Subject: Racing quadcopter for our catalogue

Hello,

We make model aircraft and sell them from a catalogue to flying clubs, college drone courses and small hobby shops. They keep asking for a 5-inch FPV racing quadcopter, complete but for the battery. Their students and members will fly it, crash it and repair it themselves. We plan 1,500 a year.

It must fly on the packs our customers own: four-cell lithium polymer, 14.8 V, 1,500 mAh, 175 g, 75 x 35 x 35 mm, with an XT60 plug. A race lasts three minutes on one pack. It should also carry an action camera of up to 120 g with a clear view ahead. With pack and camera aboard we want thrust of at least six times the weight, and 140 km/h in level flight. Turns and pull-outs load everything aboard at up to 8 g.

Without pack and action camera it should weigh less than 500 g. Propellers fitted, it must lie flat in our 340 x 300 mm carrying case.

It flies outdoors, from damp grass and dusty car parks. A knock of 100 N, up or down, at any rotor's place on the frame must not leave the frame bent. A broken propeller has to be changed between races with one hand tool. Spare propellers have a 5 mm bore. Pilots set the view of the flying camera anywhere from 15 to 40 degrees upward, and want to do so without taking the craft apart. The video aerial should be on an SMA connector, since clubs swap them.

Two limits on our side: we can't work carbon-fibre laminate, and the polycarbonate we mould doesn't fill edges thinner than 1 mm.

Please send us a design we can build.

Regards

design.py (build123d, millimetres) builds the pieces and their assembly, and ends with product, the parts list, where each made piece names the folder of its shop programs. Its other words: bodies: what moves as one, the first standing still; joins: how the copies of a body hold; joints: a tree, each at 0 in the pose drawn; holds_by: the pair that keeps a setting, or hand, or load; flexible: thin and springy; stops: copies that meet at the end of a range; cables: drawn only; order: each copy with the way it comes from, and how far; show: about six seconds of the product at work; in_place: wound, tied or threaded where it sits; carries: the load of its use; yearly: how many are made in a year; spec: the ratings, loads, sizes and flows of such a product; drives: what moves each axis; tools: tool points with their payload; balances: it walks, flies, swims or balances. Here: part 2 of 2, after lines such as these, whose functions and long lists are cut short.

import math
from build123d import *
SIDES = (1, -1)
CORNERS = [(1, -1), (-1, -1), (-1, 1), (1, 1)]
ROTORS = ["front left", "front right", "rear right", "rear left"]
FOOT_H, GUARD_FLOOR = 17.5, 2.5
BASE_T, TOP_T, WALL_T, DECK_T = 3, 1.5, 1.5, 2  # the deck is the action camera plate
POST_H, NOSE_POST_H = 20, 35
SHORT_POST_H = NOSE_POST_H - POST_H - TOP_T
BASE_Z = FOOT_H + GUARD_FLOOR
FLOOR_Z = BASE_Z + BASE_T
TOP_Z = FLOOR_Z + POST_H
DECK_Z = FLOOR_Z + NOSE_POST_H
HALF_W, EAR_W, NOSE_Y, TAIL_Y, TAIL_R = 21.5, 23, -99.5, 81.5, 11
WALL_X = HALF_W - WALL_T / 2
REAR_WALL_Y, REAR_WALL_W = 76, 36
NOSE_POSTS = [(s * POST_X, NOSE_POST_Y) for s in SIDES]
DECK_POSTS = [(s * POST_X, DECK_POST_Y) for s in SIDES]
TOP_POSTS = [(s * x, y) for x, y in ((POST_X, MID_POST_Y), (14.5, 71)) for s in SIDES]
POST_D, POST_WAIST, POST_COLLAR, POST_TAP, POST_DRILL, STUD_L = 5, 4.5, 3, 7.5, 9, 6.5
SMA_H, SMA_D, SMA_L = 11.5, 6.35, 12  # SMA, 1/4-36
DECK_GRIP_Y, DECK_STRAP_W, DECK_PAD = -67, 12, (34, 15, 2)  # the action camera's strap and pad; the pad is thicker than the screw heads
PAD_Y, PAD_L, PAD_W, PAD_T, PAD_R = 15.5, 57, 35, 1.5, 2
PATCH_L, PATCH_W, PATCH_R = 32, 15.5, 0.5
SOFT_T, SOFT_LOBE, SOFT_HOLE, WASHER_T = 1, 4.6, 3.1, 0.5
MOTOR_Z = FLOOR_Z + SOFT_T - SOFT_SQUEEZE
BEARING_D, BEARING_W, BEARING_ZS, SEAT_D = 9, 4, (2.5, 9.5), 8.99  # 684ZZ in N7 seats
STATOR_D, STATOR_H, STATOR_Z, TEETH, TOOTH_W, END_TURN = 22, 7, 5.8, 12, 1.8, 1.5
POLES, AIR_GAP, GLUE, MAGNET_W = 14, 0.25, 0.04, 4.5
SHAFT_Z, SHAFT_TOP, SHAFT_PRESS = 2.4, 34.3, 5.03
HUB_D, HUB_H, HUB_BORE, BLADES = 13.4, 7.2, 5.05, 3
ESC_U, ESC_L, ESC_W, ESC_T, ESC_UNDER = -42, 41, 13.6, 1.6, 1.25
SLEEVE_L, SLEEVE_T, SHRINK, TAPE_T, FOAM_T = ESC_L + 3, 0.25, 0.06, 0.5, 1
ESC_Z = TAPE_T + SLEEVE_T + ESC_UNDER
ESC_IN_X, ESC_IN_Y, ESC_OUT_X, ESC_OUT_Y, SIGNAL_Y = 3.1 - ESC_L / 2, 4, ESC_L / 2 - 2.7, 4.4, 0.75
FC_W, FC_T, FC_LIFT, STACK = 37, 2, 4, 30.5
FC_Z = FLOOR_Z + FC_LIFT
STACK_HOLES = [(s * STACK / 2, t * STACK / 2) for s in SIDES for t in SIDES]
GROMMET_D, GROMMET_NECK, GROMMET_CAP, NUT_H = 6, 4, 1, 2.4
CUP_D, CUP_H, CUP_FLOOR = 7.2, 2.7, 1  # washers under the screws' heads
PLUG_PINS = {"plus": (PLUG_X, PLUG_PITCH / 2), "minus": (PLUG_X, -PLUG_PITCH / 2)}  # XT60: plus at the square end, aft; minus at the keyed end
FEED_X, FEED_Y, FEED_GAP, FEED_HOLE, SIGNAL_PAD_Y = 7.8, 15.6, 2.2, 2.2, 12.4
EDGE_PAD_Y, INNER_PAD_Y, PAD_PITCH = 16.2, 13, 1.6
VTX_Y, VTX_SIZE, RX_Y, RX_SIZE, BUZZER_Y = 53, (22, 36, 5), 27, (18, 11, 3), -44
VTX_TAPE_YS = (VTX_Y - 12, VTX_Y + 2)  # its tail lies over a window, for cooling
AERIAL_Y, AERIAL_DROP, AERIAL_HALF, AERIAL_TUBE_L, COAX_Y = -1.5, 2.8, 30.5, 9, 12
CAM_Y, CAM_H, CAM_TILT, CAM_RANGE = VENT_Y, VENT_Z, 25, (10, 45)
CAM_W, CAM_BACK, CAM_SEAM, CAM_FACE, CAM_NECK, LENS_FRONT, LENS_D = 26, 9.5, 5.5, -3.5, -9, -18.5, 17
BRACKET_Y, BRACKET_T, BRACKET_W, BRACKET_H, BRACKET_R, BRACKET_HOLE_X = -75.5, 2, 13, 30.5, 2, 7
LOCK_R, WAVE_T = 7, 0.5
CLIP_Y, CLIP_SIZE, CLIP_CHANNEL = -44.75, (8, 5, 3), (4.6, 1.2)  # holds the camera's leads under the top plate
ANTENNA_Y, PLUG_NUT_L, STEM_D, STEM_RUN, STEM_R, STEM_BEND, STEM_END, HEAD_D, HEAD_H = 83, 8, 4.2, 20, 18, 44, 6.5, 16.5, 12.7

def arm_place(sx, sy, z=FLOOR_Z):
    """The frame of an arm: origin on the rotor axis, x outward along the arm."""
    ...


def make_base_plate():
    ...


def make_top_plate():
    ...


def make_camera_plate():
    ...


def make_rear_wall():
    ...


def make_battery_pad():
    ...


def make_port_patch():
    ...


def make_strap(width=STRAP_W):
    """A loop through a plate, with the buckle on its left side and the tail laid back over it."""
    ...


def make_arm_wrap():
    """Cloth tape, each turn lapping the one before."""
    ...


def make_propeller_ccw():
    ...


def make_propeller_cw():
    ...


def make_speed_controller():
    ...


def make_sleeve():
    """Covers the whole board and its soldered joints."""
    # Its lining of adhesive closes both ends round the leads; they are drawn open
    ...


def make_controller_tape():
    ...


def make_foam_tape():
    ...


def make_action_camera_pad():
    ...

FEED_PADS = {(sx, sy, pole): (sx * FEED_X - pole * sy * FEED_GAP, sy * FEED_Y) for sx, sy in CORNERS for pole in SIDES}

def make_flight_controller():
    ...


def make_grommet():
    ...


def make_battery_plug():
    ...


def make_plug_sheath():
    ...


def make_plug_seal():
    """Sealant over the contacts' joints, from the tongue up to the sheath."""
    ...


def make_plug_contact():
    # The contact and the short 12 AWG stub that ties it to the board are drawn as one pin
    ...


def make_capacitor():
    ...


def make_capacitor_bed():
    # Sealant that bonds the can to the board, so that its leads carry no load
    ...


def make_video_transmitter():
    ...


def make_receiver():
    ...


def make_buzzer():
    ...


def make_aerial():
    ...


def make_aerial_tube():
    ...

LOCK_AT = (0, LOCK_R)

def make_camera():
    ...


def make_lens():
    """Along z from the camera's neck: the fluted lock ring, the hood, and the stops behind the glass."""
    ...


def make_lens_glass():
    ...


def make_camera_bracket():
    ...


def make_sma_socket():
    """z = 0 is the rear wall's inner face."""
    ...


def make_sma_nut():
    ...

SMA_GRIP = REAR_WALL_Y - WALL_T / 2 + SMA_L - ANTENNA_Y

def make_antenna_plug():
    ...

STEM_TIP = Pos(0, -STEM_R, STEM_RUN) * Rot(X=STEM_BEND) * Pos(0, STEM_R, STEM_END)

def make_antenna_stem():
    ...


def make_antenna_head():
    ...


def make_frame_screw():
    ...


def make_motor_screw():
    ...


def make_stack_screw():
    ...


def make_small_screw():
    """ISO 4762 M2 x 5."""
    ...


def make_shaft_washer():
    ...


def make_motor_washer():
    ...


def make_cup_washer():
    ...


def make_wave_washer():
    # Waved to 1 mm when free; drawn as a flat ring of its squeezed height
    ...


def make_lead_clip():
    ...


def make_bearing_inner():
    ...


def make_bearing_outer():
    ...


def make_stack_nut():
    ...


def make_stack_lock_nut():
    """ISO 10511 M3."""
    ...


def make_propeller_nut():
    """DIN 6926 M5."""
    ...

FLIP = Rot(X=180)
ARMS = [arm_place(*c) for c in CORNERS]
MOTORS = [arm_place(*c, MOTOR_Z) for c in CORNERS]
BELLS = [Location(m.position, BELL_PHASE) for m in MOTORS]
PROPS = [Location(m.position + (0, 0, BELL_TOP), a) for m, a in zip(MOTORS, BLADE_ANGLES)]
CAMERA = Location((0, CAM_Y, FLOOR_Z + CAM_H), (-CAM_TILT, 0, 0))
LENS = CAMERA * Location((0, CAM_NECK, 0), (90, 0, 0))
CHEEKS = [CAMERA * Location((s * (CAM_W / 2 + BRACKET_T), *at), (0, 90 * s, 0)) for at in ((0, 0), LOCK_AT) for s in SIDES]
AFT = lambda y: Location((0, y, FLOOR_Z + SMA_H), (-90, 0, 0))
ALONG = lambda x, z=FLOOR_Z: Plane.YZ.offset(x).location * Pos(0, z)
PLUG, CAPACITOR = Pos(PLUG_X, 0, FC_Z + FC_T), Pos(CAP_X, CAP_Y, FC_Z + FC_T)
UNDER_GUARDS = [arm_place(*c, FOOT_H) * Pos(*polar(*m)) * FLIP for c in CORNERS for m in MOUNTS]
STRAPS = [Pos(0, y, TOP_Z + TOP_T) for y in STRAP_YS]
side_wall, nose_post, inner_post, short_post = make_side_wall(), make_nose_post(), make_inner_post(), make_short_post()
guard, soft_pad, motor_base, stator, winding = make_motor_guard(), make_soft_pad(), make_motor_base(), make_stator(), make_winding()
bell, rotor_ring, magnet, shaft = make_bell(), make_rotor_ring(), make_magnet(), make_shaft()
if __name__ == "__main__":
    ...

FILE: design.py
    inner, outer, washer, ccw, cw, prop_nut = make_bearing_inner(), make_bearing_outer(), make_shaft_washer(), make_propeller_ccw(), make_propeller_cw(), make_propeller_nut()
    esc, sleeve, esc_tape, foam, wrap = make_speed_controller(), make_sleeve(), make_controller_tape(), make_foam_tape(), make_arm_wrap()
    frame_screw, motor_screw, stack_screw, small_screw = make_frame_screw(), make_motor_screw(), make_stack_screw(), make_small_screw()
    stack_nut, grommet, contact, tube, strap = make_stack_nut(), make_grommet(), make_plug_contact(), make_aerial_tube(), make_strap()
    wave_washer, motor_washer, cup_washer, lock_nut = make_wave_washer(), make_motor_washer(), make_cup_washer(), make_stack_lock_nut()
    assembly = Compound(children=[
        Pos(Z=BASE_Z) * make_base_plate(),  # Base plate-1
        Pos(Z=TOP_Z) * make_top_plate(),  # Top plate-1
        Pos(Z=DECK_Z) * make_camera_plate(),  # Camera plate-1
        *[ALONG(s * WALL_X - WALL_T / 2) * side_wall for s in SIDES],  # Side wall
        Location((0, REAR_WALL_Y + WALL_T / 2, FLOOR_Z), (90, 0, 0)) * make_rear_wall(),  # Rear wall-1
        *[Pos(*p, FLOOR_Z) * nose_post for p in NOSE_POSTS],  # Nose post
        *[Pos(*p, FLOOR_Z) * inner_post for p in DECK_POSTS + TOP_POSTS],  # Inner post
        *[Pos(*p, TOP_Z + TOP_T) * short_post for p in DECK_POSTS],  # Short post
        *[Pos(*p, BASE_Z) * FLIP * frame_screw for p in NOSE_POSTS + DECK_POSTS + TOP_POSTS],  # Thread-locked frame screw
        *[Pos(*p, TOP_Z + TOP_T) * frame_screw for p in TOP_POSTS],  # Thread-locked frame screw
        *[Pos(*p, DECK_Z + DECK_T) * frame_screw for p in NOSE_POSTS + DECK_POSTS],  # Thread-locked frame screw
        *[arm_place(*c, FOOT_H) * guard for c in CORNERS],  # Motor guard
        *[a * soft_pad for a in ARMS],  # Soft pad
        *[p * motor_washer for p in UNDER_GUARDS],  # Motor washer
        *[p * Pos(Z=WASHER_T) * motor_screw for p in UNDER_GUARDS],  # Thread-locked motor screw
        *[m * motor_base for m in MOTORS],  # Motor base
        *[m * Pos(Z=STATOR_Z) * stator for m in MOTORS],  # Stator
        *[m * Pos(Z=STATOR_Z) * winding for m in MOTORS],  # Winding
        *[m * Pos(Z=z) * outer for m in MOTORS for z in BEARING_ZS],  # Bearing outer ring
        *[m * Pos(Z=z) * inner for m in MOTORS for z in BEARING_ZS],  # Bearing inner ring
        *[b * bell for b in BELLS],  # Bell
        *[b * rotor_ring for b in BELLS],  # Rotor ring
        *[b * Location((0, 0, STATOR_Z), 360 * k / POLES) * magnet for b in BELLS for k in range(POLES)],  # Magnet
        *[b * shaft for b in BELLS],  # Shaft
        *[b * Pos(Z=SHAFT_Z - 0.3) * washer for b in BELLS],  # Shaft washer
        *[b * Pos(Z=SHAFT_Z - 0.3) * FLIP * small_screw for b in BELLS],  # Thread-locked shaft screw
        *[p * ccw for p in PROPS[0::2]],  # Propeller CCW
        *[p * cw for p in PROPS[1::2]],  # Propeller CW
        *[p * Pos(Z=HUB_H) * prop_nut for p in PROPS],  # Propeller nut
        *[a * Pos(ESC_U, 0) * esc_tape for a in ARMS],  # Controller tape
        *[a * Pos(ESC_U, 0, ESC_Z) * esc for a in ARMS],  # Speed controller
        *[a * Pos(ESC_U, 0, ESC_Z) * sleeve for a in ARMS],  # Shrink sleeve
        *[a * wrap for a in ARMS],  # Arm wrap
        *[Pos(*p, BASE_Z) * FLIP * cup_washer for p in STACK_HOLES],  # Cup washer
        *[Pos(*p, BASE_Z - CUP_FLOOR) * FLIP * stack_screw for p in STACK_HOLES],  # Stack screw
        *[Pos(*p, FLOOR_Z) * stack_nut for p in STACK_HOLES],  # Stack nut
        *[Pos(*p, FC_Z + FC_T + GROMMET_CAP) * lock_nut for p in STACK_HOLES],  # Stack lock nut
        *[Pos(*p, FC_Z) * grommet for p in STACK_HOLES],  # Grommet
        Pos(Z=FC_Z) * make_flight_controller(),  # Flight controller-1
        PLUG * make_battery_plug(),  # Battery plug-1
        PLUG * make_plug_sheath(),  # Plug sheath-1
        PLUG * make_plug_seal(),  # Plug seal-1
        *[Pos(*p, FC_Z + FC_T) * contact for p in PLUG_PINS.values()],  # Plug contact
        CAPACITOR * make_capacitor(),  # Capacitor-1
        CAPACITOR * make_capacitor_bed(),  # Capacitor bed-1
        *[Pos(0, y, FLOOR_Z) * foam for y in (RX_Y, *VTX_TAPE_YS)],  # Foam tape
        Pos(0, RX_Y, FLOOR_Z + FOAM_T) * make_receiver(),  # Receiver-1
        Pos(0, VTX_Y, FLOOR_Z + FOAM_T) * make_video_transmitter(),  # Video transmitter-1
        Pos(0, BUZZER_Y, FLOOR_Z) * make_buzzer(),  # Buzzer-1
        Pos(0, AERIAL_Y, BASE_Z) * make_aerial(),  # Receiver aerial-1
        *[Location((s * AERIAL_HALF, AERIAL_Y, BASE_Z - AERIAL_DROP), (0, 90 * s, 0)) * tube for s in SIDES],  # Aerial tube
        Pos(0, BRACKET_Y, FLOOR_Z) * make_camera_bracket(),  # Camera bracket-1
        *[Pos(s * BRACKET_HOLE_X, BRACKET_Y, BASE_Z) * FLIP * small_screw for s in SIDES],  # Thread-locked bracket screw
        CAMERA * make_camera(),  # Camera-1
        LENS * make_lens(),  # Lens-1
        LENS * Pos(Z=CAM_NECK - LENS_FRONT - 1.5) * make_lens_glass(),  # Lens glass-1
        *[c * wave_washer for c in CHEEKS],  # Wave washer
        *[c * Pos(Z=WAVE_T) * small_screw for c in CHEEKS],  # Camera screw
        Pos(0, CLIP_Y, TOP_Z) * make_lead_clip(),  # Lead clip-1
        AFT(REAR_WALL_Y - WALL_T / 2) * make_sma_socket(),  # SMA socket-1
        AFT(REAR_WALL_Y + WALL_T / 2) * make_sma_nut(),  # SMA nut-1
        AFT(ANTENNA_Y) * make_antenna_plug(),  # Antenna plug-1
        AFT(ANTENNA_Y) * make_antenna_stem(),  # Antenna stem-1
        AFT(ANTENNA_Y) * STEM_TIP * make_antenna_head(),  # Antenna head-1
        Pos(0, PAD_Y, TOP_Z + TOP_T) * make_battery_pad(),  # Battery pad-1
        ALONG(HALF_W, FLOOR_Z + PATCH_W / 2) * make_port_patch(),  # Port patch-1
        *[s * strap for s in STRAPS],  # Battery strap
        Pos(0, DECK_GRIP_Y, DECK_Z + DECK_T) * make_action_camera_pad(),  # Action camera pad-1
        Pos(0, DECK_GRIP_Y, DECK_Z + TOP_T) * make_strap(DECK_STRAP_W),  # Action camera strap-1
    ])



def way(place, point, direction, body="frame"):
    """A cable's point and direction, given in the frame of place."""
    at = (place * Pos(*point)).position
    return [body, [round(v, 2) for v in at], [round(v, 3) for v in ((place * Pos(*(Vector(point) + Vector(direction).normalized()))).position - at)]]


def wire(d, colour, *through):
    return {"d": d, "finish": colour + " rubber", "through": list(through)}


INSIDE = Pos(Z=FLOOR_Z)
ESC_TOP, FC_TOP = ESC_Z + ESC_T, FC_LIFT + FC_T


def feed(corner, lane, start_v, end, d, colour):
    """One of the four wires that run side by side from a speed controller through the wall's notch to the flight controller."""
    (sx, sy), arm = corner, arm_place(*corner)
    beside = lambda x: sx * x - lane * sy
    return wire(d, colour,
                way(arm, (ESC_U + ESC_IN_X, start_v, ESC_TOP + d / 2), (-1, 0, 0)),
                way(arm, (-68, lane, ESC_TOP + 0.7), (-1, 0, 0)),
                way(INSIDE, (beside(14.6), sy * 39.5, ESC_TOP + 1.2), (-0.3 * sx, -sy, 0.1)),
                way(INSIDE, (beside(FEED_X), sy * 20, FC_TOP + 1.1), (0, -sy, 0)),
                way(INSIDE, (*end, FC_TOP + d / 2), (0, -sy, 0)))


def phase(corner, k):
    arm = arm_place(*corner)
    return wire(1.6, "black",
                way(arm, (ESC_U + ESC_OUT_X, k * ESC_OUT_Y, ESC_TOP + 0.8), (1, -0.1 * k, 0)),
                way(arm, (ESC_U + SLEEVE_L / 2, k * 3.6, ESC_TOP + 0.6), (1, -0.3 * k, -0.2)),
                way(arm, (-14, k * 2, 2.8), (1, -0.1 * k, 0)),
                way(arm, (-8.8, k * 1.8, MOTOR_Z - FLOOR_Z + STATOR_Z - END_TURN), (1, 0, 1)))


def row(count):
    return [(k - (count - 1) / 2) * PAD_PITCH for k in range(count)]


SIGNAL_PADS = {(sx, sy, pole): (sx * FEED_X - pole * sy * SIGNAL_Y, sy * SIGNAL_PAD_Y) for sx, sy in CORNERS for pole in SIDES}

# Rails
#   VBAT  14.8 V (16.8 V full) from the 4S pack through the XT60 plug: 60 A lasting, 140 A in bursts. The plug is the isolator.
#         There is no fuse, since a cut in flight is a crash: the plug is keyed, and the buzzer warns of a low pack.
#         The inlet has 470 uF and a TVS diode; each speed controller has 150 uF of ceramics and a TVS diode of its own.
#   10 V  0.1 A from a regulator on each speed controller: the gate driver, for gates that bear 20 V.
#   9 V   1 A from the flight controller's converter: video transmitter.
#   5 V   1.5 A from its second converter: camera, receiver, buzzer.
#   3.3 V 0.5 A for processor and sensors, from the 5 V or from USB, each behind a diode: USB feeds nothing else.
# Loads
#   Each motor: three 20 AWG leads from the 35 A speed controller on its arm, which senses the rotor by back-EMF and brakes it.
#   Each speed controller: an 18 AWG pair from VBAT, and a DShot pair from the flight controller.
#   Camera: 5 V, ground, video. Transmitter: 9 V, ground, video, control, and coax to the SMA socket.
#   Receiver: 5 V, ground, two serial lines, and coax to its aerial; its failsafe stops the motors. Buzzer: 5 V and a switched ground.
# The leads of camera and transmitter end in the small plugs that come with them; here they run up to the cases
cables = [
    *[feed(c, pole * FEED_GAP, pole * ESC_IN_Y, FEED_PADS[(*c, pole)], 2, colour) for c in CORNERS for pole, colour in zip(SIDES, ("red", "black"))],
    *[feed(c, pole * 0.55, pole * SIGNAL_Y, SIGNAL_PADS[(*c, pole)], 1, colour) for c in CORNERS for pole, colour in zip(SIDES, ("white", "blue"))],
    *[phase(c, k) for c in CORNERS for k in (-1, 0, 1)],
    *[wire(1, colour, way(CAMERA, (x, CAM_BACK, 7), (0, 1, 0), "camera"), way(INSIDE, (x, -56, 14), (0, 1, 0)),
           *[way(INSIDE, (x, y, POST_H - CLIP_SIZE[2] / 2), (0, 1, 0)) for y in (CLIP_Y - CLIP_SIZE[1] / 2, CLIP_Y + CLIP_SIZE[1] / 2, -26)],
           way(INSIDE, (x, -INNER_PAD_Y, FC_TOP + 0.5), (0, 1, -0.8))) for x, colour in zip(row(3), ("yellow", "red", "black"))],
    *[wire(1, colour, way(INSIDE, (x, BUZZER_Y + 4.4, 3.5), (0, 1, 0)), way(INSIDE, (x, -21, FC_TOP + 0.6), (0, 1, 0)),
           way(INSIDE, (x, -EDGE_PAD_Y, FC_TOP + 0.5), (0, 1, 0))) for x, colour in zip(row(2), ("red", "black"))],
    *[wire(1, colour, way(INSIDE, (x, RX_Y + 2, FOAM_T + RX_SIZE[2] + 0.5), (0, -1, 0.1)), way(INSIDE, (x, 20, FC_TOP + 0.6), (0, -1, 0)),
           way(INSIDE, (x, EDGE_PAD_Y, FC_TOP + 0.5), (0, -1, 0))) for x, colour in zip(row(4), ("black", "red", "white", "green"))],
    *[wire(1, colour, way(INSIDE, (x, VTX_Y - VTX_SIZE[1] / 2 + 0.2, 5), (0, -1, 0.2)), way(INSIDE, (x, 22, 9), (0, -1, 0)),
           way(INSIDE, (x, INNER_PAD_Y, FC_TOP + 0.5), (0, -1, -0.5))) for x, colour in zip(row(4), ("black", "red", "yellow", "blue"))],
    wire(1.8, "black", way(INSIDE, (0, VTX_Y - 8, FOAM_T + VTX_SIZE[2] + 0.9), (0, 1, 0.1)), way(INSIDE, (0, REAR_WALL_Y - WALL_T / 2 - 7, SMA_H), (0, 1, 0))),
    wire(1.1, "black", way(INSIDE, (0, RX_Y - RX_SIZE[1] / 2, 2), (0, -1, -0.1)), way(INSIDE, (0, COAX_Y, -BASE_T / 2), (0, -1, -0.8)),
         way(INSIDE, (0, AERIAL_Y + 3.5, -BASE_T - AERIAL_DROP), (0, -1, 0))),
]


# ---- Product

def names(piece, *numbers):
    return [f"{piece}-{n}" for n in numbers]


def each(piece, count, k=1):
    """The k-th set of count copies."""
    return names(piece, *range((k - 1) * count + 1, k * count + 1))


def put(copies, come_from=(0, 0, 1), travel=40, **more):
    return {"put": copies, "from": list(come_from), "travel": travel, **more}


def thread(male, d, pitch, start, end):
    return {"male": male, "d": d, "pitch": pitch, "from": list(start), "to": list(end)}


FOUR, BELOW = (1, 2, 3, 4), (0, 0, -1)
PROP_COPIES = ["Propeller CCW-1", "Propeller CW-1", "Propeller CCW-2", "Propeller CW-2"]
CAMERA_PARTS, ANTENNA_PARTS = ["Camera-1", "Lens-1", "Lens glass-1"], ["Antenna plug-1", "Antenna stem-1", "Antenna head-1"]
PLUG_PARTS = ["Battery plug-1", "Plug sheath-1", *each("Plug contact", 2)]
LAMINATE = {"material": "phenolic laminate", "finish": "#26272a plastic"}
RED_POST = {"material": "aluminium 6061-T6", "finish": "#c8141e anodised"}
RED_PROP = {"material": "PA6", "finish": "#d0121e plastic"}  # nylon fills the thin trailing edge; the shop's polycarbonate fills nothing under 1 mm
WOUND_STATOR, BEARING = "wound stator 2207, 12 teeth, 2580 rpm/V, 14.8 V 35 A, sensorless", "BEARING 684"
FPV_CAMERA, ANTENNA = "FPV camera 26 x 26, 1/1.8 inch, M12 lens, 5 V 1 W", "5.8 GHz RHCP antenna, SMA"
XT60, STRAP = "XT60 plug, male, 60 A, with sheath", "hook-and-loop battery strap 20 x 250, coated webbing, with buckle"
SEALANT = "black polyurethane potting sealant"
SMA_PITCH = 25.4 / 36
post_threads = lambda h: [thread(False, 3, 0.5, (0, 0, 0), (0, 0, POST_TAP)), thread(False, 3, 0.5, (0, 0, h), (0, 0, h - POST_TAP))]


def motor_steps(k):
    # Each finished rotor is balanced in two planes to 0.05 g mm, with epoxy putty inside the ring's skirt and the bell's rim; the putty is not drawn
    bearing = lambda n: [f"Bearing outer ring-{n}", f"Bearing inner ring-{n}"]
    return [
        {"group": f"rotor {k}", "steps": [{"put": [f"Bell-{k}"]}, put([f"Shaft-{k}"], BELOW), put([f"Rotor ring-{k}"], BELOW), put(each("Magnet", POLES, k), BELOW)]},
        {"group": f"motor {k}", "steps": [{"put": [f"Motor base-{k}"]}, put(bearing(2 * k - 1), BELOW), put(bearing(2 * k)), put([f"Stator-{k}", f"Winding-{k}"]),
                                         put([f"@rotor {k}"]), put([f"Shaft washer-{k}"], BELOW), put([f"Thread-locked shaft screw-{k}"], BELOW)]},
        {"group": f"controller {k}", "steps": [{"put": [f"Speed controller-{k}"]}, put([f"Shrink sleeve-{k}"], way(ARMS[k - 1], (0, 0, 0), (1, 0, 0))[2], 50)]},
    ]


product = {
    "name": "5-inch FPV racing quadcopter",
    "yearly": 1500,
    "balances": True,
    "pieces": {
        "Base plate": {"folder": "base_plate", "material": "aluminium 7075-T6", "finish": "#26272a anodised"},
        "Top plate": {"folder": "top_plate", **LAMINATE},
        "Camera plate": {"folder": "camera_plate", **LAMINATE},
        "Side wall": {"folder": "side_wall", **LAMINATE},
        "Rear wall": {"folder": "rear_wall", **LAMINATE},
        "Nose post": {"folder": "nose_post", **RED_POST, "threads": post_threads(NOSE_POST_H)},
        "Inner post": {"folder": "inner_post", **RED_POST, "threads": post_threads(POST_H)},
        "Short post": {"folder": "short_post", **RED_POST, "threads": [thread(True, 3, 0.5, (0, 0, -TOP_T), (0, 0, -STUD_L)), post_threads(SHORT_POST_H)[1]]},
        "Motor guard": {"folder": "motor_guard", "material": "PA6", "finish": "#b8282e plastic"},
        "Soft pad": {"folder": "soft_pad", "material": "silicone", "finish": "#e6dcae plastic"},  # 70 Shore A
        "Motor base": {"folder": "motor_base", "material": "aluminium 6061-T6", "finish": "aluminium"},
        "Bell": {"folder": "bell", "material": "aluminium 7075-T6", "finish": "aluminium"},
        "Rotor ring": {"folder": "rotor_ring", "material": "free-cutting steel 11SMnPb30", "finish": "black paint"},
        "Shaft": {"folder": "shaft", "material": "stainless steel 420", "finish": "stainless steel"},
        "Propeller CCW": {"folder": "propeller_ccw", **RED_PROP},
        "Propeller CW": {"folder": "propeller_cw", **RED_PROP},
        "Camera bracket": {"folder": "camera_bracket", "material": "aluminium 5052-H32", "finish": "#1c1c1e anodised"},
        "Battery pad": {"folder": "battery_pad", "material": "rubber EPDM", "finish": "#34373b plastic"},
        "Port patch": {"folder": "port_patch", "material": "fabric", "finish": "#3a3c40 plastic"},
        "Speed controller": {"folder": "speed_controller", "material": "FR4", "finish": "black plastic"},
        "Flight controller": {"folder": "flight_controller", "material": "FR4", "finish": "black plastic"},
        "Stator": {"bought": WOUND_STATOR, "material": "electrical steel M270-35A", "finish": "#4d6b45 paint", "grams": 7.5},
        "Winding": {"bought": WOUND_STATOR, "material": "copper", "finish": "copper", "grams": 5},
        "Magnet": {"bought": "arc magnet N52SH 7 x 4.5 x 1.7", "material": "neodymium", "finish": "nickel", "grams": 0.41},
        "Bearing outer ring": {"bought": BEARING},
        "Bearing inner ring": {"bought": BEARING},
        "Shaft washer": {"bought": "ISO7089 M2"},
        "Thread-locked shaft screw": {"bought": "ISO4762 M2x5"},
        # Tightened 1 N m beyond the insert's running torque, the nut presses the hub onto the bell's serrations with 1 kN: they carry 0.8 N m, and twice the peak still once the hub has crept
        "Propeller nut": {"bought": "flanged nylon-insert lock nut DIN 6926 M5", "material": "steel", "finish": "zinc steel", "grams": 2,
                          "threads": [thread(False, 5, 0.8, (0, 0, 0), (0, 0, 6.6))]},
        # Medium-strength thread lock goes on these and on the camera's screws at assembly; it is not drawn
        "Thread-locked frame screw": {"bought": "ISO7380 M3x8", "finish": "nickel"},
        # Set by angle, crosswise: 0.4 turn past contact squeezes the pad by a fifth, and the thread lock keeps it so. The tip stays further from the winding than the pad can give
        "Thread-locked motor screw": {"bought": "ISO7380 M3x10"},
        "Motor washer": {"bought": "ISO7089 M3"},
        "Cup washer": {"bought": "aluminium cup washer for M3 button heads", "material": "aluminium", "finish": "#c8141e anodised", "grams": 0.2},
        "Stack screw": {"bought": "ISO7380 M3x16"},
        "Stack nut": {"bought": "ISO4032 M3"},
        "Stack lock nut": {"bought": "ISO10511 M3"},
        "Thread-locked bracket screw": {"bought": "ISO4762 M2x5"},
        "Camera screw": {"bought": "ISO4762 M2x5"},
        "Wave washer": {"bought": "DIN137 M2"},
        "Lead clip": {"bought": "self-adhesive cable clip 8 x 5", "material": "PA6", "finish": "black plastic", "grams": 0.1},
        "Grommet": {"bought": "M3 anti-vibration grommet for a 4 mm hole", "material": "silicone", "finish": "blue rubber", "grams": 0.1},
        "Controller tape": {"bought": "double-sided foam tape 0.5 mm", "material": "foam", "finish": "grey rubber", "grams": 0.1},
        "Foam tape": {"bought": "double-sided foam tape 1 mm", "material": "foam", "finish": "grey rubber", "grams": 0.1},
        "Shrink sleeve": {"bought": "adhesive-lined heat-shrink sleeve 16 mm", "material": "PVC", "finish": "black plastic", "grams": 0.6, "flexible": True},
        "Arm wrap": {"bought": "cloth tape 19 mm", "material": "fabric", "finish": "#4b4c52 plastic", "grams": 2},
        "Battery plug": {"bought": XT60, "material": "PA6", "finish": "black plastic", "grams": 1.5},
        "Plug sheath": {"bought": XT60, "material": "PA6", "finish": "#59626e plastic", "grams": 0.6},
        "Plug seal": {"bought": SEALANT, "material": "polyurethane", "finish": "#2c3238 rubber", "grams": 0.5},
        "Capacitor bed": {"bought": SEALANT + ", bead", "material": "polyurethane", "finish": "#2c3238 rubber", "grams": 0.1},
        "Plug contact": {"bought": XT60, "material": "brass", "finish": "gold", "grams": 2.2},
        "Capacitor": {"bought": "low-ESR electrolytic capacitor 470 uF 35 V, 8 x 20", "material": "aluminium", "finish": "#a8683f plastic", "grams": 1.8},
        "Video transmitter": {"bought": "5.8 GHz video transmitter 800 mW, 9 V 4 W", "material": "FR4", "finish": "#1d3f7a plastic", "grams": 8},
        "Receiver": {"bought": "radio receiver with failsafe, 5 V 0.5 W", "material": "FR4", "finish": "black plastic", "grams": 2},
        "Receiver aerial": {"bought": "T dipole aerial with coax lead", "material": "PVC", "finish": "black plastic", "grams": 1.5},
        "Aerial tube": {"bought": "vinyl end cap 1.5 x 9", "material": "PVC", "finish": "#f47b20 plastic", "grams": 0.1},
        "Buzzer": {"bought": "buzzer 5 V 0.15 W, 9 x 5.5", "material": "PBT", "finish": "black plastic", "grams": 1},
        "Camera": {"bought": FPV_CAMERA, "material": "aluminium", "finish": "#b5121b paint", "grams": 10,
                   "threads": [thread(False, 2, 0.4, (s * CAM_W / 2, *at), (s * (CAM_W / 2 - 4), *at)) for s in SIDES for at in ((0, 0), LOCK_AT)]
                   + [thread(False, 12, 0.5, (0, CAM_NECK, 0), (0, CAM_NECK + 7, 0))]},
        "Lens": {"bought": FPV_CAMERA, "material": "aluminium", "finish": "black plastic", "grams": 4.5, "threads": [thread(True, 12, 0.5, (0, 0, 0), (0, 0, -6))]},
        "Lens glass": {"bought": FPV_CAMERA, "material": "glass", "finish": "#2f4a58 clear", "grams": 0.5},
        "SMA socket": {"bought": "SMA bulkhead socket on coax lead", "material": "brass", "finish": "gold", "grams": 3,
                       "threads": [thread(True, SMA_D, SMA_PITCH, (0, 0, 0), (0, 0, SMA_L - 1))]},
        "SMA nut": {"bought": "SMA nut 1/4-36 with washer", "material": "brass", "finish": "gold", "grams": 0.5,
                    "threads": [thread(False, SMA_D, SMA_PITCH, (0, 0, 0), (0, 0, 2.4))]},
        "Antenna plug": {"bought": ANTENNA, "material": "brass", "finish": "gold", "grams": 2.5, "threads": [thread(False, SMA_D, SMA_PITCH, (0, 0, 0), (0, 0, SMA_GRIP - 0.5))]},
        "Antenna stem": {"bought": ANTENNA, "material": "PVC", "finish": "black plastic", "grams": 2},
        "Antenna head": {"bought": ANTENNA, "material": "ABS", "finish": "#d8141f plastic", "grams": 3},
        "Battery strap": {"bought": STRAP, "material": "fabric", "finish": "#2b2b2e plastic", "grams": 7},
        "Action camera pad": {"bought": "self-adhesive EPDM pad 34 x 15 x 2", "material": "rubber EPDM", "finish": "#34373b plastic", "grams": 1.2},
        "Action camera strap": {"bought": "hook-and-loop strap 12 x 300, coated webbing, with buckle", "material": "fabric", "finish": "#2b2b2e plastic", "grams": 5},
    },
    "bodies": {
        "frame": ["Base plate-1"],
        **{f"{ROTORS[k - 1]} rotor": [*[f"{piece}-{k}" for piece in ("Bell", "Rotor ring", "Shaft", "Shaft washer", "Thread-locked shaft screw", "Propeller nut")],
                                      PROP_COPIES[k - 1], *each("Magnet", POLES, k), *each("Bearing inner ring", 2, k)] for k in FOUR},
        "camera": [*CAMERA_PARTS, *each("Camera screw", 4), *each("Wave washer", 4)],
    },

    "joins": [
        *[join for k in FOUR for join in (
            [f"Shaft-{k}", f"Bell-{k}", "press"], [f"Rotor ring-{k}", f"Bell-{k}", "glue"], [f"Stator-{k}", f"Motor base-{k}", "glue"],
            *[[magnet, f"Rotor ring-{k}", "glue"] for magnet in each("Magnet", POLES, k)],
            *[[outer, f"Motor base-{k}", "press"] for outer in each("Bearing outer ring", 2, k)],
            [f"Shrink sleeve-{k}", f"Speed controller-{k}", "press"],  # slid over the soldered leads and shrunk with hot air
            [f"Shrink sleeve-{k}", f"Controller tape-{k}", "glue"], [f"Controller tape-{k}", "Base plate-1", "glue"], [f"Arm wrap-{k}", "Base plate-1", "glue"])],
        *[[contact, "Flight controller-1", "solder"] for contact in each("Plug contact", 2)],
        ["Capacitor-1", "Flight controller-1", "solder"], ["Capacitor-1", "Capacitor bed-1", "glue"], ["Lens glass-1", "Lens-1", "glue"],
        *[[sealant, "Flight controller-1", "glue"] for sealant in ("Capacitor bed-1", "Plug seal-1")],
        *[[foam, "Base plate-1", "glue"] for foam in each("Foam tape", 3)],
        ["Receiver-1", "Foam tape-1", "glue"], ["Video transmitter-1", "Foam tape-2", "glue"], ["Video transmitter-1", "Foam tape-3", "glue"],
        ["Buzzer-1", "Base plate-1", "glue"], ["Receiver aerial-1", "Base plate-1", "glue"],
        *[[tube, "Receiver aerial-1", "glue"] for tube in each("Aerial tube", 2)],
        ["Battery pad-1", "Top plate-1", "glue"], ["Lead clip-1", "Top plate-1", "glue"],
        ["Port patch-1", "Side wall-1", "glue"],  # self-adhesive cloth, peeled off to reach the USB port and the card
        *[[strap, "Top plate-1", "tie"] for strap in each("Battery strap", 2)],  # threaded through two slots, closed by buckle and hook-and-loop
        ["Action camera pad-1", "Camera plate-1", "glue"], ["Action camera strap-1", "Camera plate-1", "tie"],
    ],
    "joints": [
        *[{"name": name, "type": "hinge", "on": "frame", "moves": f"{name} rotor", "at": list(m.position), "axis": [0, 0, 1]} for name, m in zip(ROTORS, MOTORS)],
        {"name": "camera tilt", "type": "hinge", "on": "frame", "moves": "camera", "at": list(CAMERA.position), "axis": [-1, 0, 0],
         "range": [a - CAM_TILT for a in CAM_RANGE], "holds_by": ["Camera bracket-1", "Camera-1"]},
    ],
    "stops": [{"joint": "camera tilt", "at": a - CAM_TILT, "between": ["Camera screw-3", "Camera bracket-1"]} for a in CAM_RANGE],
    # 0.13 N m at the controller's 35 A turns the propeller at 26,500 rpm for 13 N of thrust standing, and at 28,000 rpm in flight; 38,200 rpm without load
    "drives": [{"joint": ROTORS[k - 1], "by": [f"Stator-{k}", f"Rotor ring-{k}"], "rated": 0.1, "peak": 0.13, "speed": 28000 * 6} for k in FOUR],
    "tools": [{"on": "Action camera pad-1", "at": [0, DECK_GRIP_Y, DECK_Z + DECK_T + DECK_PAD[2]], "payload_kg": 0.12}],
    "carries": [{"on": ["Battery pad-1"], "newtons": 14}],  # the 175 g pack at 8 g
    "cables": cables,
    "order": [
        *[step for k in FOUR for step in motor_steps(k)],
        {"group": "stack", "steps": [{"put": ["Flight controller-1"]}, put(PLUG_PARTS), {"put": ["Plug seal-1", "Capacitor bed-1"], "in_place": "poured"},
                                     put(["Capacitor-1"]), put(each("Grommet", 4))]},
        {"group": "camera", "steps": [{"put": ["Camera bracket-1"]}, put(CAMERA_PARTS),
                                      *[put(names(piece, k, k + 2), (s, 0, 0)) for k, s in enumerate(SIDES, 1) for piece in ("Wave washer", "Camera screw")]]},
        {"group": "tail", "steps": [{"put": ["Rear wall-1"]}, put(["SMA socket-1"], (0, -1, 0)), put(["SMA nut-1"], (0, 1, 0))]},
        {"group": "lid", "steps": [{"put": ["Top plate-1"]}, put(["Battery pad-1"]), put(["Lead clip-1"], BELOW), {"put": each("Battery strap", 2), "in_place": "threaded"}]},
        {"group": "deck", "steps": [{"put": ["Camera plate-1"]}, put(["Action camera pad-1"]), {"put": ["Action camera strap-1"], "in_place": "threaded"}]},
        {"put": ["Base plate-1"]},
        put(each("Soft pad", 4)), put(each("Motor guard", 4), BELOW), *[put([f"@motor {k}"]) for k in FOUR],
        put(each("Motor washer", 16), BELOW), put(each("Thread-locked motor screw", 16), BELOW),
        put(each("Controller tape", 4)), *[put([f"@controller {k}"]) for k in FOUR],
        put(each("Cup washer", 4), BELOW), put(each("Stack screw", 4), BELOW), put(each("Stack nut", 4)), put(["@stack"]), put(each("Stack lock nut", 4)),
        {"put": each("Arm wrap", 4), "in_place": "wound"},
        put(each("Foam tape", 3)), put(["Receiver-1", "Video transmitter-1", "Buzzer-1"]),
        put(["Receiver aerial-1"], BELOW), put(["Aerial tube-1"], (1, 0, 0), 15), put(["Aerial tube-2"], (-1, 0, 0), 15),
        put(["@camera"]), put(each("Thread-locked bracket screw", 2), BELOW),
        put(each("Nose post", 2) + each("Inner post", 6)), put(each("Thread-locked frame screw", 8), BELOW),
        put(["@tail"]), put(each("Side wall", 2)), put(["Port patch-1"], (1, 0, 0), 15),
        put(["@lid"], travel=60), put(each("Thread-locked frame screw", 4, 3)), put(each("Short post", 2)), put(["@deck"]), put(each("Thread-locked frame screw", 4, 4)),
        put(ANTENNA_PARTS, (0, 1, 0)), put(PROP_COPIES), put(each("Propeller nut", 4)),
    ],
    "show": [
        {"move": {"camera tilt": CAM_RANGE[0] - CAM_TILT}, "seconds": 0.7},
        {"move": {"camera tilt": CAM_RANGE[1] - CAM_TILT}, "seconds": 1},
        {"move": {name: -sx * sy * 360 for name, (sx, sy) in zip(ROTORS, CORNERS)}, "seconds": 1.3},
        {"move": {name: -sx * sy * 2880 for name, (sx, sy) in zip(ROTORS, CORNERS)}, "seconds": 3, "steady": True},
    ],
    # The mass is without the pack. The watts are the mean of a three-minute race; hover takes 85 and full throttle 2,100
    "spec": {"grams": 470, "volts": 14.8, "watts": 450, "run_hours": 0.05, "use": "outdoor", "rpm": 28000},
}
